Small engraving shops and plate makers mark long nameplates, panels and tool parts. On bench markers they must shift the work by hand between fields, and the joins show. They need a laser marking machine that covers long work in one set-up, focuses on tall parts too, and keeps a repeat job's jig standing beside the main work. Customers' jigs use M6 screws on a 20 × 25 mm grid.

We sell about 150 a year through dealers, who install and service them with hand tools. The workshop is dusty. The beam is Class 4, so the machine works in a guarded room. A stop at the head or at the operator's place must cut the laser and drives, and the room's door switch must plug in. Our stock 30 W, 1064 nm air-cooled source has a 5 m armoured fibre, which ends in an isolator 30 mm in diameter. The fibre may not bend tighter than 100 mm.

We mill, turn, weld, cut and fold sheet, and assemble. Suppliers extrude, cast, mould, grind, coat and populate boards.

| Need | Target or limit |
|---|---|
| Marked area, sheet up to 2 mm | 200 × 600 mm |
| Single field | 100 × 100 mm |
| Tall parts | 300 mm high, marked over 350 mm |
| Marked area at the standing jig | 100 × 100 mm |
| Work and fixture | 300 N |
| Speed between fields | 150 mm/s |
| Repeatability between fields | 0.1 mm |
| Supply | 230 V single phase, 500 W |
| Floor space, all travel included | 1.7 × 2.0 m |
| Height | 1.6 m |
| Mass | 150 kg |
| Works cost | €6,000 |

The designer's answer:

**Covering 600 mm with a 100 mm field**

The first question is whether one lens could see the whole job. In this head a 290 mm lens marks 110 × 110: the mirrors turn 5.4°, the beam turns 10.8° (0.19 rad), and 290 × 0.19 = 55 mm each side. At the same angles, a 600 mm field needs a focal length near 1,580 mm. The spot grows 5.5 times, its intensity falls about thirtyfold, and 30 W no longer marks metal well. So I keep the 290 mm lens and step from tile to tile.

Something must then move 600 mm lengthwise. A travelling portal has feet more than 800 mm apart. Driven from one side it racks, and driven from both it needs a second screw and motor, which the €6,000 doesn't favour. A cross table under a fixed head would carry the jig away with the work. I choose a fixed portal, a bed that travels lengthwise (Y), and a head that travels across (X). The jig gets its own fixed strip beside the bed, level with it at 212 mm above the floor.

X has 500 mm of travel. At its left end the head stands 75 mm clear of the bed's edge, so tall work can be lifted in from above.

Height is set by hand. A motor would need a third driver, and a ball screw there would need a brake. A Tr18 × 4 screw has a lead angle of 4.5°, so it should hold itself above a thread friction of 0.08. I count on 0.12, and a felt ring under the wheel drags against vibration. The arm weighs about 16 kg, so turning takes 160 N × 8 mm × 0.2 = 0.26 N m. The price is 75 turns for 300 mm. The crank ends 1.45 m above the floor, within reach.

**A bed that runs out over its own front**

The frame is 900 × 1,090, mitred from 80 × 80 slotted aluminium profile on welded steel legs. Steel members of the same sections would weigh 2.9 times as much. With well over 20 kg of profile in the machine, that adds at least 38 kg and breaks the mass limit.

The bed is 220 × 856 × 20, milled from 6061 plate and hollowed to a 6 mm skin with 16 mm rims. It rides on two 15 mm rails, 80 apart, on an extruded base. Fully forward, it reaches 453 mm ahead of the frame. With 300 N on its front half, the load acts 400 mm ahead of the frame's front support: 120 N m, 39 MPa in the rims, and in the bed alone about 2 mm of droop under the load and 4 mm at the front edge. The parts under the bed add to both. The field lies behind that support, where I expect less than 1 mm of sag. The droop stays open until it is worked out against the bed's 2 mm gap over the front member.

The support is two graphite-filled PTFE pads on the base's front end, faced at assembly to stand 0.1 mm under the rims. Loaded so, they carry 300 × 590/190 = 930 N, which at a friction of 0.15 drags 140 N.

Both axes use one drive: a 1.2 N m stepper, a plug-in jaw coupling and a 16 × 5 ball screw. At 150 mm/s the screw turns at 1,800 rpm. I count on 0.33 N m there, which gives about 375 N. The loaded bed needs 38 kg × 1 m/s² = 38 N, plus 140 N for the pads, perhaps 30 N for the seals and some 90 N to spin up screw and rotor, so about 300 N. X moves some 43 kg without pads and needs less. One full step is 0.025 mm.

The Y screw spans 870 mm. On simple bearings at both ends its permitted speed, 80% of the critical one, would be about 1,700 rpm, too low. An angular-contact pair at the motor end raises that towards 2,600 rpm, and a 6000 bearing floats at the far end. The pair sits in a sleeve sunk into the frame member or upright, so on the outside only the flange and motor stand proud.

**Holding the head at arm's length**

The lens hangs 672 mm ahead of the X rails. Column, tube and head together put about 120 N m of twist into the beam. An open channel of 3.5 mm wall, 100 × 130, has a torsion constant near 5,000 mm⁴. I close the section round the screw's channel and get about 2.3 million. At mid-span the beam then twists 0.4 mrad, which moves the mark about 0.2 mm at bed level. That repeats, so the controller can correct it. The screw runs in the channel at the back, away from the dust.

One rail lies on top of the beam and one below. Two saddles, a front plate and a rear plate close a ring round it. Beam, column, uprights, table base and beam tube are our own extrusions: a die for each section gives the ribs, screw ports and thick pads that would otherwise be milled on every machine. Rail seats are milled afterwards, 2 mm deep with a shoulder for the rail. Both uprights come from one section, turned end for end. Plates that carry rail blocks are milled 6061, and covers are laser-cut 5052, which needs no tooling at this volume. A 20 mm tie plate under the frame carries the portal, and 4 mm dowels square it to the table.

The column's foot passes 4 mm above the bed. It begins 635 mm behind the frame's front, and sheet up to 3 mm runs beneath it, while thick work and clamps stay on the front half.

**Light, dust and a fibre that can't be kinked**

The fibre enters the back of the beam tube. Isolator, combiner and red aiming diode sit on one sled that slides in from the end, and plugged holes let a key reach the isolator's clamp screws and two of the diode's three tilt screws. The two mirrors sit directly on their motors in one bored block. A cup and foam seal shut them and the lens off from the rest of the head.

Both energy chains bend at 100 mm, the fibre's limit, and open along their length, because fibre and isolator are one piece. But loose in the links, the fibre can lie 11 mm inside the pin line and bend at 89 mm, so they need dividers that hold it outside. About 3.6 m of the 5 m is used. The source stands in a separate sheet-steel cabinet beside the frame, and a strap to the tie plate keeps anything from pulling on the fibre. The source's two 76 mm vents have 9,070 mm² in all, and the rear panel's slots about 9,700. The door's 38 louvres still need a dust filter like the floor's.

The stops on head and pendant and the guard-door socket lie in both channels of a safety relay. It drops one contactor, which feeds the laser, motor and scanner supplies, and separately opens the source's interlock. The relay also disables the stepper drivers.

**Building and reaching it**

The table axis is built first and joined to the rear member. Then come the rest of the frame, its legs, the tie and the bed. The portal is built with its screw and stood on the dowels, then the column, the cabinet, and last the arm with its optics. The isolator goes in from behind. A motor comes off with four screws (on X, once its cover is off), since its hub pulls out of the coupling.

**What holds and what is still open**

- Sheet area: met, 220 × 710 mm for 200 × 600.
- Single field: met, 110 × 110 for 100 × 100.
- Tall parts: met. Focus reaches 365 mm above the bed (limit 300), and about 430 mm of length (limit 350) can be marked ahead of the foot.
- Standing jig: met, 110 mm along and the strip's full 124 mm across for 100 × 100. The M6 holes on the 20 × 25 grid begin only at the field's middle, so two more rows must be drilled in front. The rest of the strip only holds, and only ahead of the foot, which sweeps 4 mm above it.
- 300 N: met on strength, about 60 MPa in the rims where 6061-T6 yields near 240, and on calculated force: loaded at its front edge, the bed needs about 350 of the assumed 375 N. That margin is thin, so the motor must be tested with this load. The droop ahead of the pads is still open, as described above.
- 150 mm/s: to be tested, for motor torque and screw whirl.
- 0.1 mm repeatability: to be tested; I expect 0.05. The axes have no encoders, so a lost step shows only at the next homing.
- 230 V, 500 W: to be tested. Laser 240 W, motors 144 W and controls about 25 W leave some 90 W for scanner and losses.
- Floor space: met, about 1.53 × 1.75 m of 1.7 × 2.0 with bed and chains at their ends.
- Height: met, 1.45 m of 1.6.
- Mass: to be weighed. I estimate 120 to 140 kg.
- Cost: not costed; the parts list must be priced against €6,000 before release. The hand-cranked height, open-loop steppers, single Y screw, shared drive and shared upright section serve it.

The foot's 4 mm gap is the weak spot in use: a clamp left on the rear half will be struck. The foot must get a switching bumper in the stop circuit.

design.py (build123d, millimetres) builds the pieces and their assembly, and ends with product, the parts list, where each made piece names the folder of its shop programs. Part 1 of 5:

FILE: design.py
"""Gantry fibre laser marker: a galvo head on a hand-cranked column, carried in X over a bed that travels in Y on an open frame."""
import math
from collections import Counter
from functools import cache

from build123d import *


RIGHT, LEFT, BACK, FRONT, UP, DOWN = (1, 0, 0), (-1, 0, 0), (0, 1, 0), (0, -1, 0), (0, 0, 1), (0, 0, -1)
BELOW, ABOVE = (Align.CENTER, Align.CENTER, Align.MAX), (Align.CENTER, Align.CENTER, Align.MIN)
CUT = Mode.SUBTRACT


def pm(size, middle=0):
    return middle - size, middle + size


def grid(us, vs):
    return [(u, v) for u in us for v in vs]


def row(count, pitch, middle=0):
    return [middle + (k - (count - 1) / 2) * pitch for k in range(count)]


def polar(radius, *angles):
    return [(radius * math.cos(math.radians(a)), radius * math.sin(math.radians(a))) for a in angles]


# ---- Fasteners, ISO metric
PITCH = {3: 0.5, 4: 0.7, 5: 0.8, 6: 1, 8: 1.25, 10: 1.5, 12: 1.75}
CLEAR = {3: 3.4, 4: 4.5, 5: 5.5, 6: 6.6, 8: 9, 12: 13}
CAP_HEAD = {3: 5.5, 4: 7, 5: 8.5, 6: 10, 8: 13}
BUTTON_HEAD = {3: 5.7, 4: 7.6, 5: 9.5, 6: 10.5, 8: 14}
COUNTERBORE = {4: 8, 5: 10, 6: 11, 8: 14}
SINK = {4: 5, 5: 5.5, 6: 6.5, 8: 8.5}
CLINCH = {3: 4.2, 4: 5.4}  # the holes for self-clinching nuts
PORT = 6.8  # an extruded screw port, at the core size of M8
LEAD_IN = 0.5
DOWEL_L, DOWEL_TIGHT, DOWEL_SLIP = 20, 3.98, 4.02  # reamed for ISO 2338 pins of 4

Y_RANGE, X_RANGE, Z_RANGE = (-595, 5), (-130, 370), (-350, 150)
MIRROR_SWING = 15  # to the motors' own stops; the field takes 5.4 of it, and beyond that the controller holds the beam off
BALL_LEAD, Z_LEAD = 5, 4

# ---- Base: 40-series profile with 8 slots
CELL, SLOT_W, SLOT_LIP, SLOT_DEEP = 40, 8.2, 4, 14
FRAME_W, FRAME_L, FRAME_Z = 900, 1090, 150
FRAME_TOP, FRAME_UNDER, FRAME_IN = FRAME_Z + CELL, FRAME_Z - CELL, FRAME_W / 2 - 2 * CELL
SLOT_LOW, SLOT_HIGH = pm(CELL / 2, FRAME_Z)
LEG_T, LEG_CHAMFER, LEG_ARM, LEG_DROP, TIP_OFF = 3, 14, 120, 40, 16
LEG_SHELF_T, LEG_SOLE_T, CORNER_CAP_T = 4, 12, 3
LEG_BOLTS = [(100, 20), (100, 60), (20, 100), (60, 100)]
LEG_FOOT, CORNER_SCREWS = [(28, 28)], [(60, 20), (20, 60)]
PAD_D, PAD_H = 66, 22
CROSS_Y, CROSS_Z, CROSS_SINK = (180, 990), FRAME_UNDER - CELL / 2, 15
FRONT_CROSS_L, REAR_CROSS_L, REAR_CROSS_X = 820, 260, 145
FRONT_CROSS_BOLTS, REAR_CROSS_BOLTS = pm(FRAME_IN + CELL / 2), pm(105, REAR_CROSS_X)
BED_X, BED_Y, BED_W, BED_L, BED_T, BED_TOP, BED_RIM = -75, 570, 220, 856, 20, 212, 16
BED_UNDER, BED_EDGES = BED_TOP - BED_T, pm((BED_W - BED_RIM) / 2)
BED_CLAMPS, BED_PLUGS = grid(BED_EDGES, (365, 565)), grid(pm(80), (168,))
CONDUIT_X, CONDUIT_Z, CONDUIT_Y, CONDUIT_D, CLIP_ARM = 244, FRAME_UNDER + 6, (168, 1002), 8, 12
STRIP_X, STRIP_W, STRIP_T, STRIP_BLOCK_T, STRIP_LUG, STRIP_LUG_T = 148, 124, 8, 36, 20, 12
STRIP_BLOCK_WALL = 10
STRIP_BLOCK_H, STRIP_SCREW_X, STRIP_BOLT_X = BED_TOP - STRIP_T - FRAME_UNDER, pm(45), pm(STRIP_W / 2 + STRIP_LUG / 2)
STRIP_Y, STRIP_SPAN = sum(CROSS_Y) / 2, CROSS_Y[1] - CROSS_Y[0]
STRIP_HOLES = grid(row(6, 20), row(29, 25, 25))
BEARER_T, BEARER_H, BEARER_SCREWS = 8, 28, row(4, 225, 12.5)
BEARER_X = pm((STRIP_W - BEARER_T) / 2)

# ---- Guides: HGR15 rails and HGH15CA blocks
RAIL_W, RAIL_H, RAIL_PITCH, RAIL_SEAT, BLOCK_H, BLOCK_W, BLOCK_L, BLOCK_HOLE = 15, 15, 60, 9.7, 28, 34, 61.4, 13
Y_RAIL_HOLES, X_RAIL_HOLES, Z_RAIL_HOLES = 14, 12, 17
SEAT_W, SEAT_DEEP, RAIL_PAD = 16, 2, 10  # each rail lies in a milled seat, against one of its shoulders
PLATE_T = 12

# ---- The screw drive of X and of Y: NEMA 23 face, SFU1605 nut, journals 12 and 10
SCREW_D, FIXED_D, FLOAT_D, PRESS, CLIP_D, CLIP_T = 16, 12, 10, 0.01, 7, 0.9
RETAINER_T, HOUSING_W, HOUSING_L, HOUSING_EAR, HOUSING_FLANGE = 4, 60, 70, 96, 10
HOUSING_BOLTS, MOTOR_HOLES, MOTOR_PILOT = grid(pm(38), pm(CELL / 2)), grid(pm(23.57), pm(23.57)), 38.1
SLEEVE_D, SLEEVE_WAY, CHAMBER_D, RETAINER_SCREWS = 42, 42.5, 30, polar(17.5, 45, 135, 225, 315)
MOTOR_FACE, MOTOR_L, MOTOR_FLANGE = HOUSING_FLANGE, 56, 5
PAIR_Z, PAIR_D, PAIR_W, PAIR_NIP, PAIR_SHOULDER, SPACER_L, SCREW_WAY = MOTOR_FACE - HOUSING_L, 28, 16, 0.04, 23, 5, 22
LOCKNUT_Z, COUPLING_Z = PAIR_Z + PAIR_W + SPACER_L, -25
KEY_WAY_D, KEY_WAY_OFF, KEY_WAY_Z = 7.5, 8.5, COUPLING_Z + 5  # for the key to the coupling's clamp screw
NUT_D, NUT_FLANGE_T, NUT_HOLES = 28, 10, polar(19, 45, 135, 225, 315)
NUT_BLOCK_W, NUT_BLOCK_L, NUT_HEIGHT, NUT_BASE_HOLES = 52, 40, 44, grid(pm(20), (8, 32))
FLOAT_OD, FLOAT_W, SUPPORT_T, SUPPORT_HEIGHT, SUPPORT_TOP, SUPPORT_HOLES = 26, 8, 20, 24, 20, pm(19)
LIMIT_LEG, LIMIT_T, LIMIT_W, LIMIT_BOLT, LIMIT_LINE, LIMIT_SIDE = 40, 8, 46, -24, 31, 13
BUFFER_D, BUFFER_L, SWITCH_D, SWITCH_L, SWITCH_BACK = 20, 10, 12, 45, 6  # a full-speed overrun squashes a buffer by 3

# ---- Table: a covered screw axis under the bed; across, all is measured from the bed's middle
BASE_W, BASE_H, BASE_Y, BASE_WALL, BASE_SIDE, BASE_STRIP, BASE_END_T = 128, 60, (169, 993), 2.5, 4, 10, 16
BASE_PORTS, BASE_BOLT_X, BASE_BUFFER = [(0, 7), *grid(pm(57), (31,))], pm(46), [(0, 66)]
Y_RAIL_X, Y_RAIL_Y, Y_RAIL_Z, Y_BLOCKS, Y_NUT_Y = pm(40), sum(BASE_Y) / 2, 144, (806, 946), 860
Y_SWITCHES, Y_SWITCH_X = grid((195, 968), (159,)), Y_RAIL_X[1] + BLOCK_W / 2 + 2  # they look at the blocks' sides, so nothing can strike them
TABLE_Z, TABLE_Y, TABLE_EAR, TABLE_WAY = Y_RAIL_Z + BLOCK_H, (BASE_Y[0] + BUFFER_L - Y_RANGE[0], BASE_Y[1] - BUFFER_L - Y_RANGE[1]), 34, 180
BED_SCREWS = grid(BED_EDGES, (TABLE_Y[0] + TABLE_EAR / 2, TABLE_Y[1] - TABLE_EAR / 2))
BASE_END_Y = (BASE_Y[0] - BASE_END_T / 2, BASE_Y[1] + BASE_END_T / 2)
SCREW_COVER_W, SCREW_COVER_X, NOSE_Y = 132, pm(50), (2 * CELL + 1, BASE_Y[0] + 3)
SLIDES, SLIDE_W, SLIDE_T, SLIDE_PLAY = grid(pm(101), BASE_END_Y[:1]), 13, 3.9, 0.3  # they are faced at assembly to stand 0.1 under the bed's rims

# ---- Portal: it stands fast on a tie under the frame
TIE_T, TIE_TOP, TIE_REAR, TIE_END, TIE_BOLT_Y = 20, FRAME_UNDER, 965, (576, 1020), (895, 950)
UPRIGHT_W, UPRIGHT_D, UPRIGHT_H, UPRIGHT_WALL, UPRIGHT_THICK, UPRIGHT_CAP_T = 40, 120, 744, 2.5, 8, 3
UPRIGHT_Y, UPRIGHT_PORTS, UPRIGHT_DOWEL_Y = 940, [(0, y) for y in pm(50)], (0, 40)
LEFT_UPRIGHT_X, RIGHT_UPRIGHT_X = -305, 550  # the left one stands behind the column
BEAM_X0, BEAM_X1 = LEFT_UPRIGHT_X + UPRIGHT_W / 2, RIGHT_UPRIGHT_X - UPRIGHT_W / 2
BEAM_Y, BEAM_Z, BEAM_D, BEAM_H, BEAM_WALL = UPRIGHT_Y - UPRIGHT_D / 2, 782, 100, 130, 3.5
BEAM_WEB, BEAM_WEB_T, BEAM_RAIL, BEAM_PORTS, BEAM_DOWEL_IN = 56, 5, 50, grid((25, 90), pm(56)), 12
BEAM_DOWELS, BEAM_STRIP = grid((BEAM_RAIL,), pm(59)), 10
X_SCREW_Y, X_RAIL_X, X_SUPPORT_X, X_LIMIT_Z = BEAM_Y + BEAM_WEB + SUPPORT_HEIGHT, 70, 505, 38
HARNESS_Y, HARNESS_Z, HARNESS_WAY, HARNESS_SCREWS, FACE_SCREW_X = 906, 806, 16, [(0, z) for z in pm(12)], 521
KNEE_T, KNEE_Z, KNEE_SCREWS, CLEAT_W, CLEAT_Z, CLEAT_SCREW_Z = 3, 615, grid((FACE_SCREW_X,), (648, 667)), 18, (630, 700), (640, 690)
BRACE_W, BRACE_D, BRACE_H, BRACE_Y = BEAM_X1 - FRAME_W / 2, 84, 72, 922
BRACE_BOLTS, BRACE_SCREWS, BRACE_FRAME_BOLTS = grid((-BRACE_W / 2,), pm(15)), grid(pm(15), (36,)), grid(pm(22), (SLOT_HIGH - TIE_TOP,))
PLUG_Y, PLUG_Z, PLUG_ACROSS, PLUG_HALF, PLUG_LONG, PLUG_BASE_H, PLUG_ENTRY, PLUG_RIB = 936, 240, pm(16), 21.5, 47, 29, 52, 5
PLUG_SCREWS, PLUG_WAY = grid(PLUG_ACROSS, pm(51.5)), (35, 82)  # the 103 x 32 screws and the panel cut-out of a size 16B housing
SHEET_T = 2  # 5052 covers and trays, bent at a radius of one thickness
GUARD_SCREWS = [(980, z) for z in (430, 620, 800)]
COVER_L, COVER_SCREWS = 76, [(0, z) for z in pm(35)]
CHAIN_R, LINK_L, LINK_W, LINK_H, LINK_LINE, LINK_SCREWS = 100, 50, 44, 38, 20, [(x, 0) for x in pm(14)]
TRAY_GAP, TRAY_Z, TRAY_W, TRAY_X, TRAY_SCREW_Z = 25, 700, 56, (-480, 440, 568), (723, 741)
TRAY_Y = UPRIGHT_Y + UPRIGHT_D / 2 + TRAY_GAP
X_CHAIN_Y, X_LINK_X, X_LINK_ARM = TRAY_Y + TRAY_W / 2, -220, -290
LOOM_CLAMPS, LOOM_CLAMP_SCREWS, LOOM_OFF = grid((X_CHAIN_Y,), (430, 590)), [(u, 0) for u in pm(24)], 10

# ---- X carriage and column; across, all is measured from the column's middle
COLUMN_X, COLUMN_Y, COLUMN_Z, COLUMN_W, COLUMN_H, COLUMN_WALL = -50, 785, 236, 160, 1037, 2.5
HALF, COLUMN_TOP = COLUMN_W / 2, COLUMN_Z + COLUMN_H
COLUMN_PORTS, THROAT, THROAT_DEEP, WIPER_T, SIDE_SLOTS = grid(pm(70), pm(70)), 18, 24, 2.5, (-17, 40)
X_BLOCKS, SADDLE_Z = pm(48), BEAM_H / 2 - SEAT_DEEP + BLOCK_H
SADDLE_Y0, SADDLE_Y1 = COLUMN_Y + HALF + PLATE_T, X_SCREW_Y + NUT_HEIGHT
SADDLE_FRONT, SADDLE_REAR, SADDLE_SIDE, JUNCTION_SCREWS = row(3, 60), pm(35), (895, 985), [(x, 975) for x in pm(46)]
SADDLE_LINES = pm(SADDLE_Z + PLATE_T / 2)
X_PLATE_H, X_PLATE_BOLTS, X_PLATE_DOWELS = 316, grid(pm(55), pm(140)), [(55, 120), (-55, -120)]
DOWEL_SLOT_L = 6
COLUMN_PLUGS = [(-63, 30), (63, 12)]
NUT_PLATE_W, NUT_PLATE_T, CHAIN_ARM_T, CHAIN_ARM_SCREWS = 100, 15, 4, [(x, 77) for x in pm(20)]
X_LIMITS = (COLUMN_X + X_RANGE[0] - NUT_PLATE_W / 2 - BUFFER_L, COLUMN_X + X_RANGE[1] + NUT_PLATE_W / 2 + BUFFER_L)
FOOT_T, FOOT_REAR, FOOT_SCREW_Y, SIDE_T = 20, 280, (5, 135, 255), 4
SIDE_SCREWS = [(y, -FOOT_T / 2) for y in FOOT_SCREW_Y] + [(y - COLUMN_Y, BEAM_Z + SADDLE_LINES[0] - COLUMN_Z) for y in SADDLE_SIDE]
CAP_T, CAP_FRONT, CAP_HOOD_T = 15, -165, 3
CAP_HOOD_SCREWS = [(y, CAP_T / 2) for y in (-130, -40, 40)]
Z_SCREW_Y, Z_RAIL_X, Z_RAIL_Z, Z_BLOCKS, Z_NUT_Z = -10, pm(50), 740, (745, 850), 640
LEAD_D = 18  # Tr18x4: its core of 13.5 cleans up to the journals of 12
TOP_D, TOP_H, TOP_PILOT, TOP_PILOT_H, TOP_SCREWS, THRUST_Z = 100, 44, 40, 3, polar(37, 45, 135, 225, 315), 22
WHEEL_D, WHEEL_Z, WHEEL_HUB, WHEEL_H, KEY_Z = 170, 46, 30, 43, 52  # heights from the cap's top
CRANK_AT, WHEEL_PIN_AT = polar(66, -40), polar(66, 5)
DRAG_D, DRAG_T, DRAG_SEAT = 40, 4, 1.6
STOP_H, STOP_T, STOP_SCREWS = 45, 12, [(x, 0) for x in pm(16)]
STOPS_Z = (Z_NUT_Z + Z_RANGE[0] - STOP_H / 2, Z_NUT_Z + NUT_BLOCK_L + Z_RANGE[1] + STOP_H / 2)
SCALE_Y, SCALE_W, SCALE_T, SCALE_Z, SCALE_L, TICK, TICK_W, TICK_DEEP = 49, 14, 1, 400, 760, 5, 0.15, 0.3
MARKER_Z, MARKER_T = 1085, 8
HOOD_Y, HOOD_TOP, HOOD_R, HOOD_WAY_Z, HOOD_SIDE_WAY, HOOD_REAR_WAYS, GROMMET_D = (885, 1018), 1020, 36, 950, 70, (25, -30), 30

# ---- Z carriage and beam tube
CARRIAGE_Y, CARRIAGE_RIGHT, CARRIAGE_LEFT = COLUMN_Y - HALF + SEAT_DEEP - BLOCK_H, HALF + 2, -86
TONGUE_W, TONGUE_SCREWS, OIL_GROOVE = 14, [(0, z) for z in (9, 25)], 5
SHELF_Z, SHELF_Y, GUSSET_X, GUSSET_SCREW_Z = 808, (560, 725), -97, (725, 775)
SHELF_WING_X, SHELF_GUSSET_Y = (GUSSET_X, -122), (580, 640)
MANIFOLD_AT, MANIFOLD_T, MANIFOLD_H, MANIFOLD_SCREWS = (-45, 978), 28, 20, [(x, 0) for x in pm(24)]
POINTER_Z, POINTER_SCREWS = 800, [(0, z) for z in (-8, -60)]
LENS_X, LENS_Y, MIRROR_GAP, AXIS_Z = -200, 258, 13.4, 860
TUBE_X, TUBE_Y, TUBE_L, TUBE_W, TUBE_UNDER, TUBE_OVER, TUBE_WALL, TUBE_FLOOR = LENS_X - MIRROR_GAP, 345, 380, 110, 40, 104, 2.5, 6
TUBE_PORTS, TUBE_END_T, TUBE_WAY = grid(pm(46), (-28,)) + grid(pm(42), (90,)), 10, [(0, 65)]
TUBE_SHELF_SCREWS, TUBE_BRACKET_SCREWS = grid(pm(36), (250, 355)), grid(pm(36), (17, 43))
SLED_W, SLED_T, SLED_Y, SLED_SCREWS, SLED_PLAY = 60, 6, (25, 345), [(0, 100), (0, 200)], 0.6
ISOLATOR_D, ISOLATOR_Y, CLAMP_Y, CLAMP_FEET = 30, 140, (215, 320), pm(12)
CLAMP_TOP, CLAMP_END, CLAMP_SCREW_X, CLAMP_SLIT = 19, 28, 21.5, 1.5
COMBINER_Y, COMBINER_TOP, COMBINER_SINK, COMBINER_SCREWS, COMBINER_LEFT = 55, 16, 9, [(20, 0), (-22, 25)], -30
DIODE_D, HOLDER_D, HOLDER_T, HOLDER_GAP, TILT_SCREWS = 9, 24, 4, 1.4, polar(8.5, 30, 150, 270)  # the red diode tilts on an O-ring
ACCESS_D, CLAMP_WAYS, DIODE_WAY = 20, grid((CLAMP_SCREW_X,), CLAMP_Y), [(COMBINER_Y, 5.5)]  # for a key
OPTIC_H = TUBE_UNDER - TUBE_FLOOR - SLED_T
GLANDS, GLAND_L, TUBE_BACK_RISE = [(x, 62) for x in pm(18)], 20, 7
SLEEVE_BORE, SLEEVE_PILOT = 24, 28  # the cables' closed way from the tube to the head
Z_CHAIN_OFF, Z_LINK_Z, Z_BRACKET_T = 9, (1045, 1004), 3  # the chain stands behind the column
Z_CHAIN_X, Z_CHAIN_Y = TUBE_X + Z_CHAIN_OFF, X_CHAIN_Y - 2 * CHAIN_R
Z_BRACKET_SCREWS = grid(pm(12, Z_CHAIN_OFF), (TUBE_END_T / 2,))
NECK_D, NECK_L, NECK_PILOT, NECK_SCREWS = 60, 23, 30, polar(23, 45, 135, 225, 315)
BRACKET_FLOOR, BRACKET_SCREWS = 18, [(x, -46) for x in pm(40)]

# ---- Head, measured from the lens axis on the underside of its base
HEAD_Z, HEAD_X, HEAD_FRONT, HEAD_H, HEAD_BASE_T, HEAD_BACK_T = 797, (-135, 70), -150, 186, 8, 10
HEAD_REAR, HEAD_AXIS = TUBE_Y - TUBE_END_T - NECK_L - LENS_Y, AXIS_Z - HEAD_Z
HEAD_WALL_Y, HEAD_IN = HEAD_REAR - HEAD_BACK_T, (HEAD_X[0] + SHEET_T, HEAD_X[1] - SHEET_T)
HEAD_BACK_SCREWS = [(x, HEAD_REAR - HEAD_BACK_T / 2) for x in (-120, -80, 56)]
HEAD_FRONT_SCREWS, HEAD_REAR_SCREWS = grid((HEAD_FRONT + 14,), (39, 99)) + [(HEAD_FRONT + 40, 39)], grid((HEAD_REAR - HEAD_BACK_T / 2,), (39, 99))
HEAD_LIP, FOAM_T = 48, 3
FRONT_WINDOW, SIDE_WINDOW = (-42, 63.5, 114, 95), (-47, 58, 82, 86)  # middle, middle, width, height
STOP_BUTTON_AT, HEAD_FLAP_H = [(37, 46)], 70
SINK_H, SINK_BASE, SINK_FIN, SINK_FOOT, FRONT_SINK_L, SIDE_SINK_L = 108, 5, 10, 10, 120, 94
FRONT_SINK_SCREWS, SIDE_SINK_SCREWS, SERVO_SCREWS, SERVO_Z = pm(40), (-39, -6), grid(pm(33), pm(24)), 59
GALVO_D, GALVO_REACH, GALVO_CLAMP = 22, 42, 11
SCANNER_X, SCANNER_UNDER, SCANNER_EAR, SCANNER_SCREWS = (-36, 22), 20, 10, grid((-44, 30), (-10, 32))
RECEIVER_AT, RECEIVER_SIZE, RECEIVER_HOLES = (-92, 105), (70, 90), grid(pm(30), pm(40))
RECEIVER_PLUGS = {"scanner": (0, 36), "servo 1": (-12, -36), "servo 2": (12, -36), "power": (-12, 20), "power 1": (-12, -6), "power 2": (-12, -20),
                  "pointer 1": (27, -16), "pointer 2": (27, -2), "diode": (27, 12)}
LENS_WAY, CUP_D, CUP_BORE, CUP_APERTURE, CUP_TOP = 70, 76, 65, 32, HEAD_AXIS - SCANNER_UNDER - 2  # a cup shuts mirrors and lens off from the rest of the head
BOARD_T, STANDOFF_H = 1.6, 8
LENS_THREAD, LENS_LAND, BARREL_THREAD, SPIGOT_L, FINE_PITCH = 85, 14, 112, 10, 1  # the lens mount is M85 x 1
RING_H, BARREL_D, BARREL_H, GUARD_RING_H = 60, 118, 82, 33
RING_SCREWS, RING_LOCK_Z, BARREL_BORE, FOCUS = polar(56, 45, 135, 225, 315), -54, 106, -370
RED_POINTERS, GUARD_TURN = polar(60, 0, 180), -28  # they stand outside the beam's cone
WIRE_WAYS, WIRE_WAY = polar(48.5, 15, 195), 6.2  # the pointers' plugs pass
GUARD_PLAY, GUARD_SET_Z = 0.1, -5.5

# ---- Cabinet, measured from the middle of its floor's underside
CAB_X, CAB_Y, CAB_Z, CAB_W, CAB_D, CAB_H, CAB_T = 760, 980, 40, 300, 500, 560, 1.2
CAB_RIM, POST_FACE, POST_SIDE, PANEL_T, SIDE_PANEL_T, PANEL_H, PILOT_D, PANEL_HOLE = 24, 22, 36, 1, 0.8, 528, 2.7, 3.9
CAB_FEET, PANEL_SCREW_Z, SIDE_SCREW_IN, REAR_SCREW_IN = grid(pm(124), pm(222)), row(3, 220), 29, 15
LUG_L, LUG_W, LUG_T, LUG_HOLE, CAM_T, CAM_PLAY = 40, 26, 4, 32, 3, 0.5
DOOR_GAP, DOOR_DEEP, PIVOT_X = 2, 18, 112
DOOR_W, DOOR_H, PIVOT_IN = CAB_W - 2 * (POST_FACE + DOOR_GAP), CAB_H - 2 * (CAB_RIM + DOOR_GAP), CAB_T + LUG_L - LUG_HOLE
LOUVRE_L, LOUVRE_W, LOUVRE_H, LOUVRE_X, LOUVRE_Y = 54, 12, 4, pm(47), row(19, 20, -26)
LATCH_AT, LATCH_SCREWS = (-105, 8), [(0, 13), (0, -52)]
MOUNT_T, MOUNT_Z, MOUNT_BOLTS = 3, (110, 520), grid(pm(202), (160, 440))
MOUNT_X = -CAB_W / 2 + CAB_T + LUG_T + MOUNT_T
SUPPLIES = {"Laser supply": (215, 115, 30, 70, 450), "Motor supply": (215, 115, 30, 70, 325),  # length, width, height, y, z
            "Scanner supply": (129, 97, 60, -120, 465), "Logic supply": (99, 82, 30, -130, 368)}
EAR_T, EAR_OUT = 2, 5
DRIVERS, DRIVER_H, DRIVER_SCREWS = [(y, 175) for y in (105, 160)], 75, pm(55)
DIN_AT, DIN_L, DIN_SCREWS, DIN_H = (-60, 175), 262, pm(123), 7.5
DEVICES = {"Breaker": (36, 74, -157), "Contactor": (45, 82, -114), "Safety relay": (22.5, 90, -78),  # width, height, y
           "Terminals": (36, 50, -46), "Control terminals": (62, 50, 20)}
DUCT_Z, DUCT_SCREWS = 249, pm(150)
INPUT_AT, INPUT_SIZE, INPUT_HOLES = (-120, 292), (130, 56), grid(pm(60), pm(23))
INPUT_SWITCH_PLUGS, INPUT_POWER, INPUT_OUT = [(u, -20) for u in row(6, 17)], (-45, 20), (20, 21)
SOURCE_Y, SOURCE_SIZE, SOURCE_LIFT, SOURCE_SCREWS, FIBRE_OUT = 99, (215, 286, 95), 25, grid(pm(90), pm(120)), (70, 38)
VENT_X, VENT_Z, AIR_IN_Y = pm(50), CAB_T + SOURCE_LIFT + SOURCE_SIZE[2] / 2, -155
CONTROL_Y, CONTROL_Z, CONTROL_H, CONTROL_SCREWS = -218, 462, 30, grid(pm(91), pm(45))
CONTROL_BOLTS = grid(pm(CAB_W / 2 - CAB_T - LUG_HOLE), (405, 495))
FANS, FAN_SCREWS, INLET_AT, INLET_SCREWS = grid(pm(62), (465,)), grid(pm(52.5), pm(52.5)), (85, 200), pm(20)
SOCKETS, REAR_WAY, EARTH_AT = [(x, 150) for x in row(4, 40, 30)], (-90, 150), [(100, -150)]
SIDE_WAY, SIDE_WAY_SIZE = (-118, 58), (80, 44)  # the isolator passes on its fibre
KEY_AT, REAR_EARTH_AT = [(20, 200)], [(-40, 200)]
PENDANT_MAGNET, PENDANT_MAGNETS, FILTER_MAGNETS = (30, 5), grid(pm(90), pm(50)), grid(pm(71), pm(71))
PENDANT_AT, PENDANT_SIZE, PENDANT_STOP_X = [(0, 310)], (220, 140, 45), 82  # it is parked on the rear panel, and worked from outside the beam's guard
SIDE_EARTH_AT, DOOR_EARTH_AT, FRAME_EARTH_AT = [(-190, 80)], [(90, -200)], [(100, SLOT_LOW)]
STRAP_T, STRAP_SCREWS, STRAP_BOLTS = 3, grid((-128,), (60, 90)), grid((538, 560), (TIE_TOP - TIE_T / 2,))


# ---- Places on a face: each looks out of the piece, and takes the two other coordinates in the order x, y, z
def place(origin, way=UP, across=None):
    return Location(Plane(origin, x_dir=across or (BACK if way[0] else RIGHT), z_dir=way))


def top(z, points):
    return [place((x, y, z), UP) for x, y in points]


def under(z, points):
    return [place((x, y, z), DOWN) for x, y in points]


def right(x, points):
    return [place((x, y, z), RIGHT) for y, z in points]


def left(x, points):
    return [place((x, y, z), LEFT) for y, z in points]


def back(y, points):
    return [place((x, y, z), BACK) for x, z in points]


def front(y, points):
    return [place((x, y, z), FRONT) for x, z in points]


def shifted(points, u, v):
    return [(a + u, b + v) for a, b in points]


def seat(middle):
    """Across a rail's seat: the rail lies against the first shoulder."""
    return middle - RAIL_W / 2, middle - RAIL_W / 2 + SEAT_W


def block_holes(us, vs):
    return [p for u, v in grid(us, vs) for p in grid(pm(BLOCK_HOLE, u), pm(BLOCK_HOLE, v))]


# ---- Features, added to the part or sketch that is being built
def drill(spots, d, depth, lead_in=0):
    with Locations(*spots):
        Cylinder(d / 2, depth, align=BELOW, mode=CUT)
        if lead_in:
            Cone(d / 2, d / 2 + lead_in, lead_in, align=BELOW, mode=CUT)


def clear(spots, m, depth, sink=0):
    drill(spots, CLEAR[m], depth)
    if sink:
        drill(spots, COUNTERBORE[m], sink)


def countersink(spots, m, depth):
    drill(spots, CLEAR[m], depth, lead_in=(2.24 * m - CLEAR[m]) / 2)


def tap(spots, m, depth):
    """A blind thread; its core goes three pitches deeper."""
    drill(spots, m, depth)
    drill(spots, round(m - PITCH[m] + 0.01, 1), depth + 3 * PITCH[m])


def boss(spots, d, height):
    with Locations(*spots):
        Cylinder(d / 2, height, align=ABOVE)


def block(xs, ys, zs, mode=Mode.ADD):
    with Locations((min(xs), min(ys), min(zs))):
        Box(*(abs(b - a) for a, b in (xs, ys, zs)), align=Align.MIN, mode=mode)


def patch(us, vs, radius=0, mode=Mode.ADD):
    with Locations((sum(us) / 2, sum(vs) / 2)):
        w, h = abs(us[1] - us[0]), abs(vs[1] - vs[0])
        RectangleRounded(w, h, radius, mode=mode) if radius else Rectangle(w, h, mode=mode)


def discs(points, d, mode=Mode.ADD):
    with Locations(*points):
        Circle(d / 2, mode=mode)


def shape(points):
    """A face through corners (u, v) or (u, v, radius)."""
    if sum(a[0] * b[1] - a[1] * b[0] for a, b in zip(points, [*points[1:], points[0]])) < 0:
        points = points[::-1]
    flat = Face(Wire.make_polygon([p[:2] for p in points]))
    for u, v, radius in (p for p in points if len(p) > 2):
        flat = flat.fillet_2d(radius, [flat.vertices().sort_by_distance((u, v, 0))[0]])
    return flat


def outline(points, mode=Mode.ADD):
    add(shape(points), mode=mode)


def turned(points, mode=Mode.ADD):
    """Revolves corners (radius, z) about z."""
    revolve(Plane.XZ * shape(points), Axis.Z, mode=mode)


def flange(middle, out, way, length, height, t):
    """A square bend of radius t and its leg. middle: where the bend starts, on the sheet's outer face; height: from that face."""
    plane = Plane(middle, x_dir=out, z_dir=Vector(out).cross(Vector(way)))
    bend = shape([(-t, 0), (2 * t, 0, 2 * t), (2 * t, height), (t, height), (t, t, t), (-t, t)])
    extrude(plane * bend, amount=length / 2, both=True)


def pan(w, d, height, t, sides=(RIGHT, LEFT, BACK, FRONT), way=UP):
    """A tray, w x d outside, with its outer face on z = 0; its corners are notched back to the bends."""
    xs = (-w / 2 + 2 * t * (LEFT in sides), w / 2 - 2 * t * (RIGHT in sides))
    ys = (-d / 2 + 2 * t * (FRONT in sides), d / 2 - 2 * t * (BACK in sides))
    block(xs, ys, (0, t * way[2]))
    for out in sides:
        middle = (xs[out[0] > 0], sum(ys) / 2, 0) if out[0] else (sum(xs) / 2, ys[out[1] > 0], 0)
        flange(middle, out, way, ys[1] - ys[0] if out[0] else xs[1] - xs[0], height, t)


@cache
def slotted(across, high):
    """The section of a profile of across x high cells."""
    w, h = CELL * across, CELL * high
    us, vs = row(across, CELL), row(high, CELL)
    half = [(SLOT_W / 2, 0), (SLOT_W / 2, -SLOT_LIP), (11, -SLOT_LIP), (11, -7), (4, -SLOT_DEEP)]
    arm = [(7, 18), (7, 12.2), (14.5, 4.7), (14.5, -4.7 if high == 1 else -CELL / 2 - 14.5)]
    with BuildSketch() as cut:
        RectangleRounded(w, h, 3)
        with Locations(*[Location((u, s * h / 2), 90 - 90 * s) for u in us for s in pm(1)], *[Location((s * w / 2, v), -90 * s) for v in vs for s in pm(1)]):
            outline(half + [(-u, v) for u, v in half[::-1]], CUT)
        discs(grid(us, vs), PORT, CUT)
        with GridLocations(w - 9.5, h - 9.5, 2, 2):
            RectangleRounded(4.5, 4.5, 1, mode=CUT)
        if across > 1:
            with PolarLocations(CELL / 2 * (high - 1), 2 * high, 90):
                outline([(v, u) for u, v in arm] + [(v, -u) for u, v in arm[::-1]], CUT)
    return cut.sketch


# ======== Base
def frame_member(length):
    """Lies along x with its outer face to -y; the tips of its mitres are taken off for the legs' corners."""
    with BuildPart() as part:
        extrude(Plane.YZ * slotted(2, 2), amount=length / 2 - TIP_OFF, both=True)
        with BuildSketch():
            outline([(-length / 2, -CELL), (length / 2, -CELL), (length / 2 - 2 * CELL, CELL), (2 * CELL - length / 2, CELL)])
        extrude(amount=CELL, both=True, mode=Mode.INTERSECT)
    return part.part


def make_front_member():
    return frame_member(FRAME_W)


def make_side_member():
    return frame_member(FRAME_L)


def make_rear_member():
    with BuildPart() as part:
        add(frame_member(FRAME_W))
        drill(front(-CELL, [(-BED_X, 0)]), SCREW_WAY, 2 * CELL)
        drill(front(-CELL, [(-BED_X, 0)]), SLEEVE_WAY, HOUSING_L)  # the drive's sleeve lies inside
        drill(under(-CELL, [(-BED_X - KEY_WAY_OFF, -CELL - KEY_WAY_Z)]), KEY_WAY_D, CELL)
    return part.part


def make_leg_wrap():
    c, t = LEG_CHAMFER, LEG_T
    out = c - t * math.tan(math.radians(22.5))
    ear = [(44, 2 * CELL), (44, 22), (LEG_ARM, 22), (LEG_ARM, 0), (92, -LEG_DROP), (LEG_ARM + t, -LEG_DROP), (LEG_ARM + t, 2 * CELL)]
    with BuildPart() as part:
        with BuildSketch(Plane.XY.offset(-LEG_DROP)):
            outline([(LEG_ARM, 0), (c, 0, t), (0, c, t), (0, LEG_ARM), (-t, LEG_ARM), (-t, out, 2 * t), (out, -t, 2 * t), (LEG_ARM, -t)])
        extrude(amount=LEG_DROP + 2 * CELL)
        with BuildSketch(Plane.XZ, Plane.YZ):
            outline(ear)
        extrude(amount=2 * t, both=True, mode=CUT)
    return part.part


def make_leg_shelf():
    arm, wide, c = LEG_ARM, 2 * CELL, LEG_CHAMFER
    with BuildPart() as part:
        with BuildSketch():
            outline([(c, 0, 4), (arm - 6, 0), (arm - 6, wide, 4), (wide, wide, 6), (wide, arm - 6, 4), (0, arm - 6), (0, c, 4)])
        extrude(amount=-LEG_SHELF_T)
        clear(top(0, LEG_BOLTS), 8, LEG_SHELF_T)
    return part.part


def make_leg_sole():
    arm, c = 72, LEG_CHAMFER
    with BuildPart() as part:
        with BuildSketch():
            outline([(c, 0, 4), (arm, 0), (arm, c, 4), (c, arm, 4), (0, arm), (0, c, 4)])
        extrude(amount=LEG_SOLE_T)
        drill(under(0, LEG_FOOT), 12, LEG_SOLE_T)
    return part.part


def make_corner_cap():
    wide, c = 2 * CELL, LEG_CHAMFER
    with BuildPart() as part:
        with BuildSketch():
            outline([(c, 0, 3), (wide, 0, 3), (wide, wide, 12), (0, wide, 3), (0, c, 3)])
        extrude(amount=CORNER_CAP_T)
        clear(under(0, CORNER_SCREWS), 5, CORNER_CAP_T)
    return part.part


def make_front_cross():
    with BuildPart() as part:
        extrude(Plane.YZ * slotted(1, 1), amount=FRONT_CROSS_L / 2, both=True)
        clear(under(-CELL / 2, grid(FRONT_CROSS_BOLTS, (0,))), 8, CELL, CROSS_SINK)
        clear(under(-CELL / 2, shifted(grid(BASE_BOLT_X, (0,)), BED_X, 0)), 6, CELL, CROSS_SINK)
    return part.part


def make_rear_cross():
    with BuildPart() as part:
        extrude(Plane.YZ * slotted(2, 1), amount=REAR_CROSS_L / 2, both=True)
        clear(under(-CELL / 2, shifted(grid(REAR_CROSS_BOLTS, (CELL / 2,)), -REAR_CROSS_X, 0)), 8, CELL, CROSS_SINK)
    return part.part


def make_conduit():
    """It takes the lead of the table's front switch."""
    with BuildPart() as part:
        with BuildSketch(Plane.XZ):
            Circle(CONDUIT_D / 2)
            Circle(CONDUIT_D / 2 - 1, mode=CUT)
        extrude(amount=CONDUIT_Y[0] - CONDUIT_Y[1])
    return part.part


def make_fixture_strip():
    with BuildPart() as part:
        with BuildSketch():
            RectangleRounded(STRIP_W, STRIP_SPAN + STRIP_BLOCK_T, 2)
            discs(STRIP_HOLES, 6, CUT)  # M6
        extrude(amount=STRIP_T)
        countersink(top(STRIP_T, grid(STRIP_SCREW_X, pm(STRIP_SPAN / 2))), 6, STRIP_T)
        drill(under(0, grid(BEARER_X, BEARER_SCREWS)), 4, STRIP_T)
    return part.part


def make_strip_bearer():
    with BuildPart() as part:
        Box(BEARER_T, STRIP_SPAN - STRIP_BLOCK_T - 1, BEARER_H, align=BELOW)
        clear(top(0, grid((0,), BEARER_SCREWS)), 4, BEARER_H)
    return part.part


def make_strip_block():
    w, h, t = STRIP_W / 2, STRIP_BLOCK_H, STRIP_BLOCK_T / 2
    half = [(w + STRIP_LUG, 0), (w + STRIP_LUG, STRIP_LUG_T), (w, STRIP_LUG_T, 4.5), (w, h), (14, h), (9, h - 7, 4.5)]
    with BuildPart() as part:
        with BuildSketch(Plane.XZ):
            outline(half + [(-p[0], *p[1:]) for p in half[::-1]])
        extrude(amount=t, both=True)
        with BuildSketch(Plane.XZ.offset(-t)):
            patch(pm(w - 8), (8, h - 22), 8)
        extrude(amount=STRIP_BLOCK_T - STRIP_BLOCK_WALL, mode=CUT)
        with BuildSketch(Plane.XZ.offset(t)):
            with Locations((-48, 50)):
                SlotOverall(25, 5, rotation=90)
        extrude(amount=-STRIP_BLOCK_WALL, mode=CUT)
        drill(front(-t, [(0, 16), (0, 42)]), 8, STRIP_BLOCK_WALL)  # M8 for a work stop
        drill(right(w, [(0, 30), (0, 58)]) + left(-w, [(0, 30), (0, 58)]), 6, 8)  # M6 for side stops
        tap(top(h, grid(STRIP_SCREW_X, (0,))), 6, 14)
        clear(top(STRIP_LUG_T, grid(STRIP_BOLT_X, (0,))), 6, STRIP_LUG_T)
    return part.part


def rail_length(holes):
    return (holes - 1) * RAIL_PITCH + 40


# ======== Table
BASE_SEAT, BASE_TIE_BOLTS, BASE_DOWELS = Y_RAIL_Z - FRAME_UNDER, grid(BASE_BOLT_X, TIE_BOLT_Y), grid(BASE_BOLT_X, (sum(TIE_BOLT_Y) / 2,))
BASE_CROSS_BOLTS, SCREW_COVER_Z = grid(BASE_BOLT_X, CROSS_Y[:1]), FRAME_TOP - SHEET_T


def table_base_profile():
    w, wall, trough, deck = BASE_W / 2, BASE_WALL, NUT_BLOCK_W / 2 + 2, BASE_SEAT + SEAT_DEEP
    with BuildPart() as part:
        with BuildSketch(Plane.XZ.offset(-BASE_Y[0])):
            patch(pm(w), (0, BASE_H), 1)
            patch(pm(w - BASE_SIDE), (deck, BASE_H), mode=CUT)
            patch(pm(trough), (wall, BASE_H), mode=CUT)
            for s, x in zip(pm(1), BASE_BOLT_X):
                patch((s * (trough + wall), s * (w - wall)), (wall, deck - RAIL_PAD), 1, CUT)
                patch(pm(5.5, x), (1, BASE_STRIP))
            patch(pm(5), (1, 12), 1)
            discs(BASE_PORTS, 4.2, CUT)
        extrude(amount=BASE_Y[0] - BASE_Y[1])
    return part.part


def make_table_base():
    with BuildPart() as part:
        add(table_base_profile())
        for x in Y_RAIL_X:
            block(seat(x), BASE_Y, (BASE_SEAT, BASE_SEAT + SEAT_DEEP), CUT)
        drill(top(BASE_SEAT, grid(Y_RAIL_X, row(Y_RAIL_HOLES, RAIL_PITCH, Y_RAIL_Y))), 4, RAIL_PAD - SEAT_DEEP)
        drill(front(BASE_Y[0], BASE_PORTS) + back(BASE_Y[1], BASE_PORTS), 5, 14)
        drill(under(0, BASE_CROSS_BOLTS + BASE_TIE_BOLTS), 6, BASE_STRIP)
        drill(under(0, BASE_DOWELS), DOWEL_SLIP, BASE_STRIP)
        drill(right(BASE_W / 2, shifted(Y_SWITCHES, 0, -FRAME_UNDER)), SWITCH_D, BASE_SIDE)  # M12 x 1
    return part.part


def make_base_end():
    """Its outer face is to -y. The front one holds the screw's floating bearing; its arms bear the bed's slides."""
    t, high, neck = BASE_END_T / 2, SCREW_COVER_Z - FRAME_UNDER, TABLE_Z - FRAME_UNDER
    half = [(BASE_W / 2, 0), (BASE_W / 2, neck, 7), (BED_W / 2, neck, 2), (BED_W / 2, high)]
    with BuildPart() as part:
        with BuildSketch(Plane.XZ):
            outline(half + [(-p[0], *p[1:]) for p in half[::-1]])
        extrude(amount=t, both=True)
        drill(front(-t, [(0, FRAME_Z - FRAME_UNDER)]), FLOAT_OD, BASE_END_T, LEAD_IN)  # H7: a 6000 floats in it
        clear(front(-t, BASE_PORTS), 5, BASE_END_T, SINK[5])
        tap(back(t, BASE_BUFFER), 6, 8)
        tap(top(high, grid(SCREW_COVER_X, (0,))), 3, 8)
    return part.part


def make_screw_cover():
    """Its nose fills the gap to the front member, so that the bed's front edge has nothing to shear against; its two windows keep the bed's slides in place."""
    half = [(BED_W / 2, NOSE_Y[0], 2), (BED_W / 2, NOSE_Y[1], 2), (SCREW_COVER_W / 2, NOSE_Y[1], 4), (SCREW_COVER_W / 2, BASE_Y[1] + BASE_END_T, 2)]
    with BuildPart() as part:
        with BuildSketch():
            outline(half + [(-p[0], *p[1:]) for p in half[::-1]])
            with Locations(*SLIDES):
                Rectangle(SLIDE_W + SLIDE_PLAY, BASE_END_T + SLIDE_PLAY, mode=CUT)
        extrude(amount=SHEET_T)
        countersink(top(SHEET_T, grid(SCREW_COVER_X, BASE_END_Y)), 3, SHEET_T)
    return part.part


Y_BLOCK_SCREWS, Y_NUT_SCREWS = block_holes(Y_RAIL_X, Y_BLOCKS), shifted(NUT_BASE_HOLES, 0, Y_NUT_Y)


def make_table_carriage():
    """The screw's cover passes between its four ears."""
    (y0, y1), ear, high = TABLE_Y, TABLE_EAR, BED_UNDER - TABLE_Z
    half = [(BED_W / 2, y0, 2), (BED_W / 2, y0 + ear, 2), (BASE_W / 2 - 2, y0 + ear, 9), (BASE_W / 2 - 2, y1 - ear, 9), (BED_W / 2, y1 - ear, 2), (BED_W / 2, y1, 2)]
    with BuildPart() as part:
        with BuildSketch():
            outline(half + [(-p[0], *p[1:]) for p in half[::-1]])
        extrude(amount=high)
        block(pm(TABLE_WAY / 2), TABLE_Y, (PLATE_T, high), CUT)
        clear(top(PLATE_T, Y_BLOCK_SCREWS), 4, PLATE_T, SINK[4])
        clear(top(PLATE_T, Y_NUT_SCREWS), 5, PLATE_T, SINK[5])
        drill(top(high, BED_SCREWS), 6, high)
    return part.part


def make_bed():
    end, pocket = 48, 14
    with BuildPart() as part:
        with BuildSketch():
            patch(pm(BED_W / 2), pm(BED_L / 2, BED_Y), 2)
        extrude(amount=BED_T)
        with BuildSketch():
            patch(pm(BED_W / 2 - BED_RIM), pm(BED_L / 2 - end, BED_Y), 12)
        extrude(amount=pocket, mode=CUT)
        countersink(top(BED_T, BED_SCREWS), 6, BED_T)
        drill(top(BED_T, BED_PLUGS), 6, BED_T, lead_in=0.62 * 6)  # M6 for a work stop, with flush screws in them
        tap(top(BED_T, BED_CLAMPS), 6, 12)  # M6 for work clamps, all ahead of the column's foot
    return part.part


# ======== Screw drives
def make_retainer():
    with BuildPart() as part:
        with BuildSketch():
            Circle(SLEEVE_D / 2)
            Circle(PAIR_SHOULDER / 2, mode=CUT)
        extrude(amount=RETAINER_T)
        clear(under(0, RETAINER_SCREWS), 3, RETAINER_T)
    return part.part


def make_drive_housing():
    """Its flange bears on z = 0; the sleeve with the bearings goes into the member that carries it."""
    with BuildPart() as part:
        with BuildSketch():
            RectangleRounded(HOUSING_EAR, HOUSING_W, 4)
        extrude(amount=HOUSING_FLANGE)
        Cylinder(SLEEVE_D / 2, -PAIR_Z, align=BELOW)
        drill(under(PAIR_Z, [(0, 0)]), PAIR_SHOULDER, HOUSING_L)
        drill(under(PAIR_Z, [(0, 0)]), PAIR_D, PAIR_W - PAIR_NIP, LEAD_IN)  # H7 for a 7001 pair, shallow so that the retainer grips it
        drill(top(MOTOR_FACE, [(0, 0)]), CHAMBER_D, HOUSING_L - PAIR_W - 4)
        drill(top(MOTOR_FACE, [(0, 0)]), MOTOR_PILOT + 0.1, 5, LEAD_IN)  # NEMA 23 pilot
        drill(back(SLEEVE_D / 2, [(KEY_WAY_OFF, KEY_WAY_Z)]), KEY_WAY_D, SLEEVE_D)
        tap(under(PAIR_Z, RETAINER_SCREWS), 3, 8)
        drill(top(MOTOR_FACE, MOTOR_HOLES), 4, HOUSING_FLANGE)
        clear(top(HOUSING_FLANGE, HOUSING_BOLTS), 6, HOUSING_FLANGE)
    return part.part


def make_bearing_spacer():
    with BuildPart() as part:
        Cylinder(8.5, SPACER_L, align=ABOVE)
        drill(under(0, [(0, 0)]), FIXED_D + 0.1, SPACER_L)
    return part.part


def make_screw_support():
    with BuildPart() as part:
        with BuildSketch():
            outline([(-25, -SUPPORT_HEIGHT), (25, -SUPPORT_HEIGHT), (25, SUPPORT_TOP, 1.5), (-25, SUPPORT_TOP, 1.5)])
        extrude(amount=SUPPORT_T / 2, both=True)
        drill(top(SUPPORT_T / 2, [(0, 0)]), FLOAT_OD, SUPPORT_T, LEAD_IN)  # H7: a 6000 floats in it
        clear(back(SUPPORT_TOP, grid(SUPPORT_HOLES, (0,))), 5, SUPPORT_TOP + SUPPORT_HEIGHT)
    return part.part


def nut_seat():
    drill(under(0, [(0, 0)]), NUT_D + 0.1, NUT_BLOCK_L, LEAD_IN)
    tap(under(0, NUT_HOLES), 5, 12)


def nut_housing(height):
    w = NUT_BLOCK_W / 2
    with BuildPart() as part:
        with BuildSketch():
            outline([(-w, -height), (w, -height), (w, 20, 4), (-w, 20, 4)])
        extrude(amount=NUT_BLOCK_L)
        nut_seat()
        tap(front(-height, NUT_BASE_HOLES), 5, 12)
    return part.part


def make_nut_housing():
    return nut_housing(NUT_HEIGHT)


def make_table_nut_housing():
    return nut_housing(TABLE_Z - FRAME_Z)


def make_limit_bracket():
    leg, t = LIMIT_LEG, LIMIT_T
    with BuildPart() as part:
        with BuildSketch(Plane.XZ):
            outline([(0, 0), (0, leg), (-t, leg), (-t, t), (-leg, t), (-leg, 0)])
        extrude(amount=LIMIT_W / 2, both=True)
        clear(under(0, [(LIMIT_BOLT, 0)]), 8, t)
        drill(right(0, [(LIMIT_SIDE, LIMIT_LINE)]), SWITCH_D, t)  # M12 x 1
        drill(right(0, [(-LIMIT_SIDE, LIMIT_LINE)]), 6, t)
    return part.part


# ======== Portal
def upright_dowels(side):
    return grid((side * (UPRIGHT_W - UPRIGHT_THICK) / 2,), UPRIGHT_DOWEL_Y)


TIE_UPRIGHT_BOLTS = [p for x in (LEFT_UPRIGHT_X, RIGHT_UPRIGHT_X) for p in shifted(UPRIGHT_PORTS, x, UPRIGHT_Y)]
TIE_BRACE_BOLTS, TIE_BASE_BOLTS = shifted(BRACE_BOLTS, BEAM_X1, BRACE_Y), shifted(BASE_TIE_BOLTS, BED_X, 0)
TIE_SIDE_BOLTS = grid([x for middle in pm(FRAME_W / 2 - CELL) for x in pm(CELL / 2, middle)], TIE_BOLT_Y)
TIE_REAR_BOLT = [(LEFT_UPRIGHT_X, FRAME_L - 1.5 * CELL)]
TIE_DOWELS = shifted(BASE_DOWELS, BED_X, 0) + [p for side, x in zip(pm(1), (LEFT_UPRIGHT_X, RIGHT_UPRIGHT_X)) for p in shifted(upright_dowels(side), x, UPRIGHT_Y)]


def make_tie_plate():
    """Bolted under three members of the frame; its dowels hold the table square to the portal."""
    (end, rear), (tab0, tab1), tab = TIE_END, pm(25, LEFT_UPRIGHT_X), FRAME_L - CELL
    waist0, waist1, waist = BED_X + BASE_W / 2, FRAME_IN - 15, TIE_REAR - 30
    corners = [(-FRAME_W / 2, BEAM_Y, 2), (waist0, BEAM_Y, 4), (waist0, waist, 20), (waist1, waist, 20), (waist1, BEAM_Y, 4), (end, BEAM_Y, 2), (end, rear, 2), (FRAME_W / 2 + 20, rear, 4),
               (FRAME_W / 2 + 20, TIE_REAR, 10), (tab1, TIE_REAR, 10), (tab1, tab, 4), (tab0, tab, 4), (tab0, TIE_REAR, 9), (-FRAME_W / 2, TIE_REAR, 2)]
    with BuildPart() as part:
        with BuildSketch():
            outline(corners)
        extrude(amount=-TIE_T)
        clear(under(-TIE_T, TIE_UPRIGHT_BOLTS + TIE_BRACE_BOLTS + TIE_SIDE_BOLTS + TIE_REAR_BOLT), 8, TIE_T, SINK[8])
        clear(under(-TIE_T, TIE_BASE_BOLTS), 6, TIE_T, SINK[6])
        drill(top(0, TIE_DOWELS), DOWEL_TIGHT, TIE_T)
        tap(back(rear, shifted(STRAP_BOLTS, 0, -TIE_TOP)), 6, 14)
    return part.part


BEAM_BOLTS = shifted(BEAM_PORTS, BEAM_Y - UPRIGHT_Y, BEAM_Z - TIE_TOP)
UPRIGHT_BRACE_SCREWS, CLEAT_SCREWS = shifted(BRACE_SCREWS, BRACE_Y - UPRIGHT_Y, 0), grid((PLUG_Y + PLUG_ACROSS[0],), CLEAT_SCREW_Z)

def upright(side):
    """One box section for both, turned end for end: the rear half of its outer wall is thick, and its inner wall has two ribs, to take threads."""
    w, d, wall = UPRIGHT_W / 2, UPRIGHT_D / 2, UPRIGHT_WALL
    outer, inner = (right, left)[::side]
    with BuildPart() as part:
        with BuildSketch():
            RectangleRounded(UPRIGHT_W, UPRIGHT_D, 2)
            RectangleRounded(UPRIGHT_W - 2 * wall, UPRIGHT_D - 2 * wall, 1, mode=CUT)
            patch((side * (w - UPRIGHT_THICK), side * (w - 1)), (-10, d - 1))
            for s, y in zip(pm(1), PLUG_ACROSS):
                patch(pm(7), (s * (d - 17), s * (d - 1)), 2)
                patch((side * (1 - w), side * (PLUG_RIB - w)), pm(4, PLUG_Y - UPRIGHT_Y + y))
            discs(UPRIGHT_PORTS, PORT, CUT)
        extrude(amount=UPRIGHT_H)
        drill(under(0, UPRIGHT_PORTS) + top(UPRIGHT_H, UPRIGHT_PORTS), 8, 22)
        clear(outer(side * w, BEAM_BOLTS), 8, UPRIGHT_W, UPRIGHT_W - wall)
        drill(inner(-side * w, [(HARNESS_Y - UPRIGHT_Y, HARNESS_Z - TIE_TOP)]), HARNESS_WAY, UPRIGHT_W if side < 0 else wall)
        drill(inner(-side * w, shifted(BEAM_DOWELS, BEAM_Y - UPRIGHT_Y, BEAM_Z - TIE_TOP)), DOWEL_SLIP, wall)
        drill(under(0, upright_dowels(side)), DOWEL_SLIP, DOWEL_L / 2 + 2)
        drill(back(d, [(0, z - TIE_TOP) for z in TRAY_SCREW_Z]), 5, 10)
    return part.part


def make_left_upright():
    axis, w = (X_SCREW_Y - UPRIGHT_Y, BEAM_Z - TIE_TOP), UPRIGHT_W / 2
    with BuildPart() as part:
        add(upright(-1))
        drill(left(-w, [axis]), SLEEVE_WAY, UPRIGHT_W)
        drill(front(-UPRIGHT_D / 2, [(-w - KEY_WAY_Z, axis[1] + KEY_WAY_OFF)]), KEY_WAY_D, 17)
        drill(left(-w, shifted([p[::-1] for p in HOUSING_BOLTS], *axis)), 6, UPRIGHT_THICK)
        drill(front(-UPRIGHT_D / 2, shifted(COVER_SCREWS, 0, axis[1])), 4, 10)
    return part.part


def make_right_upright():
    w, plug = UPRIGHT_W / 2, (PLUG_Y - UPRIGHT_Y, PLUG_Z - TIE_TOP)
    with BuildPart() as part:
        add(upright(1))
        clear(right(w, UPRIGHT_BRACE_SCREWS), 6, UPRIGHT_W, UPRIGHT_W - UPRIGHT_WALL)
        drill(right(w, shifted(GUARD_SCREWS, -UPRIGHT_Y, -TIE_TOP)), 5, UPRIGHT_THICK)
        with BuildSketch(Plane.YZ.offset(-w)):
            patch(pm(PLUG_WAY[0] / 2, plug[0]), pm(PLUG_WAY[1] / 2, plug[1]), 3.5)
        extrude(amount=PLUG_RIB, mode=CUT)
        drill(left(-w, shifted(CLEAT_SCREWS, -UPRIGHT_Y, -TIE_TOP)), 4, PLUG_RIB)
        drill(left(-w, shifted(PLUG_SCREWS, *plug)), 4, PLUG_RIB)
    return part.part


def make_upright_cap():
    with BuildPart() as part:
        with BuildSketch():
            RectangleRounded(UPRIGHT_W, UPRIGHT_D, 2)
        extrude(amount=UPRIGHT_CAP_T)
        clear(under(0, UPRIGHT_PORTS), 8, UPRIGHT_CAP_T)
    return part.part


def make_upright_brace():
    """It fills the corner between the frame, the tie and the upright, and is bolted to all three."""
    with BuildPart() as part:
        block((-BRACE_W, 0), pm(BRACE_D / 2), (0, BRACE_H))
        with BuildSketch(Plane.XZ.offset(BRACE_D / 2)):
            patch((10 - BRACE_W, -6), (8, 44), 4.5)
        extrude(amount=-8, mode=CUT)
        tap(under(0, BRACE_BOLTS), 8, 20)
        tap(right(0, BRACE_SCREWS), 6, 15)
        clear(right(0, BRACE_FRAME_BOLTS), 8, BRACE_W, SINK[8])
    return part.part


def make_knee():
    under_beam = BEAM_Z - BEAM_H / 2
    with BuildPart() as part:
        with BuildSketch(Plane.XZ):
            outline([(BEAM_X1, under_beam), (BEAM_X1 - 60, under_beam), (BEAM_X1 - 60, under_beam - 12, 3), (BEAM_X1 - 34, KNEE_Z, 3), (BEAM_X1, KNEE_Z)])
        extrude(amount=-KNEE_T)
        clear(front(0, KNEE_SCREWS), 4, KNEE_T)
    return part.part


def make_knee_cleat():
    with BuildPart() as part:
        block((BEAM_X1 - CLEAT_W, BEAM_X1), (BEAM_Y + KNEE_T, CLEAT_SCREWS[0][0] + 5), CLEAT_Z)
        tap(front(BEAM_Y + KNEE_T, KNEE_SCREWS), 4, 8)
        clear(right(BEAM_X1, CLEAT_SCREWS), 4, CLEAT_W)
    return part.part


X_RAIL_SCREWS, X_LIMIT_BOLTS = row(X_RAIL_HOLES, RAIL_PITCH, X_RAIL_X), (X_LIMITS[0] + LIMIT_BOLT, X_LIMITS[1] - LIMIT_BOLT)


def beam_profile():
    """One closed cell round the screw's channel, for stiffness against twist."""
    h, wall, mouth = BEAM_H / 2, BEAM_WALL, 30
    with BuildPart() as part:
        with BuildSketch(Plane.YZ):
            patch((0, BEAM_D), pm(h), 2)
            patch((wall, BEAM_D - wall), pm(h - wall), 1, CUT)
            patch((BEAM_WEB - BEAM_WEB_T, BEAM_D), pm(mouth + wall))
            patch((BEAM_WEB, BEAM_D), pm(mouth), mode=CUT)
            for s in pm(1):
                patch(pm(11, BEAM_RAIL), (s * (h - RAIL_PAD), s * (h - 1)))
                patch((0, 1), (s * (h - 8), s * (h - 5)), mode=CUT)  # the two lines on its face
            for y, z in BEAM_PORTS:
                patch((y - 7, min(y + 7, BEAM_D - 1)), pm(7, z), 2)
            patch((BEAM_D - BEAM_STRIP, BEAM_D - 1), (mouth + 1, X_LIMIT_Z + 7))
            discs(BEAM_PORTS, PORT, CUT)
        extrude(amount=BEAM_X1 - BEAM_X0)
    return part.part


def make_beam():
    h, length = BEAM_H / 2 - SEAT_DEEP, BEAM_X1 - BEAM_X0
    with BuildPart() as part:
        add(beam_profile())
        for s in pm(1):
            block((0, length), seat(BEAM_RAIL), (s * h, s * (h + SEAT_DEEP)), CUT)
        drill(left(0, BEAM_PORTS) + right(length, BEAM_PORTS), 8, 20)
        drill(left(0, BEAM_DOWELS) + right(length, BEAM_DOWELS), DOWEL_TIGHT, BEAM_DOWEL_IN + 2)
        rails = [(x - BEAM_X0, BEAM_RAIL) for x in X_RAIL_SCREWS]
        drill(top(h, rails) + under(-h, rails), 4, RAIL_PAD - SEAT_DEEP)
        drill(back(BEAM_D, [(x - BEAM_X0, X_LIMIT_Z) for x in X_LIMIT_BOLTS]), 8, BEAM_STRIP)
        drill(back(BEAM_WEB, grid((X_SUPPORT_X - BEAM_X0,), SUPPORT_HOLES)), 5, BEAM_WEB_T)
        clear(front(0, shifted(HARNESS_SCREWS, FACE_SCREW_X - BEAM_X0, HARNESS_Z - BEAM_Z)), 5, BEAM_WALL)
    return part.part


def make_motor_cover():
    t, x0, x1, h = SHEET_T, -UPRIGHT_W / 2 - COVER_L, -UPRIGHT_W / 2 - 1, BEAM_H / 2
    with BuildPart() as part:
        block((x0 + 2 * t, 14), (-t, 0), pm(h - 2 * t))
        for s in pm(1):
            flange(((x0 + 2 * t + x1) / 2, -t, s * (h - 2 * t)), (0, 0, s), BACK, x1 - x0 - 2 * t, UPRIGHT_D - 6, t)
        flange((x0 + 2 * t, -t, 0), LEFT, BACK, BEAM_H - 4 * t, UPRIGHT_D - 6, t)
        clear(front(-t, COVER_SCREWS), 4, t)
    return part.part


def make_cable_guard():
    corners = [(972, 826, 3), (1090, 826, 10), (1246, 667, 60), (1280, 530, 60), (1240, 400, 30), (972, 400, 3)]
    with BuildPart() as part:
        with BuildSketch(Plane.YZ):
            outline([(p[0] - UPRIGHT_Y, p[1] - BEAM_Z, *p[2:]) for p in corners])
        extrude(amount=SHEET_T)
        clear(right(SHEET_T, shifted(GUARD_SCREWS, -UPRIGHT_Y, -BEAM_Z)), 5, SHEET_T)
        clear(right(SHEET_T, [p for y, z in LOOM_CLAMPS for p in shifted(LOOM_CLAMP_SCREWS, y - UPRIGHT_Y, z - BEAM_Z)]), 4, SHEET_T)
    return part.part


TRAY_SCREWS = grid((LEFT_UPRIGHT_X, RIGHT_UPRIGHT_X), TRAY_SCREW_Z)


def make_chain_tray():
    t, (x0, x1, x2) = SHEET_T, TRAY_X
    with BuildPart() as part:
        block((x0, x2), (0, t), (t, 52))
        flange(((x0 + x1) / 2, 0, t), DOWN, BACK, x1 - x0, TRAY_W - 2 * t, t)
        flange(((x0 + x1) / 2, TRAY_W - 2 * t, -t), BACK, UP, x1 - x0, 16, t)
        clear(front(0, shifted(TRAY_SCREWS, 0, -TRAY_Z)), 5, t)
        clear(top(0, shifted(LINK_SCREWS, X_LINK_X, TRAY_W / 2)), 4, t)
    return part.part


# ======== X carriage and column
SADDLE_BLOCK_SCREWS = block_holes(X_BLOCKS, (BEAM_Y + BEAM_RAIL,))
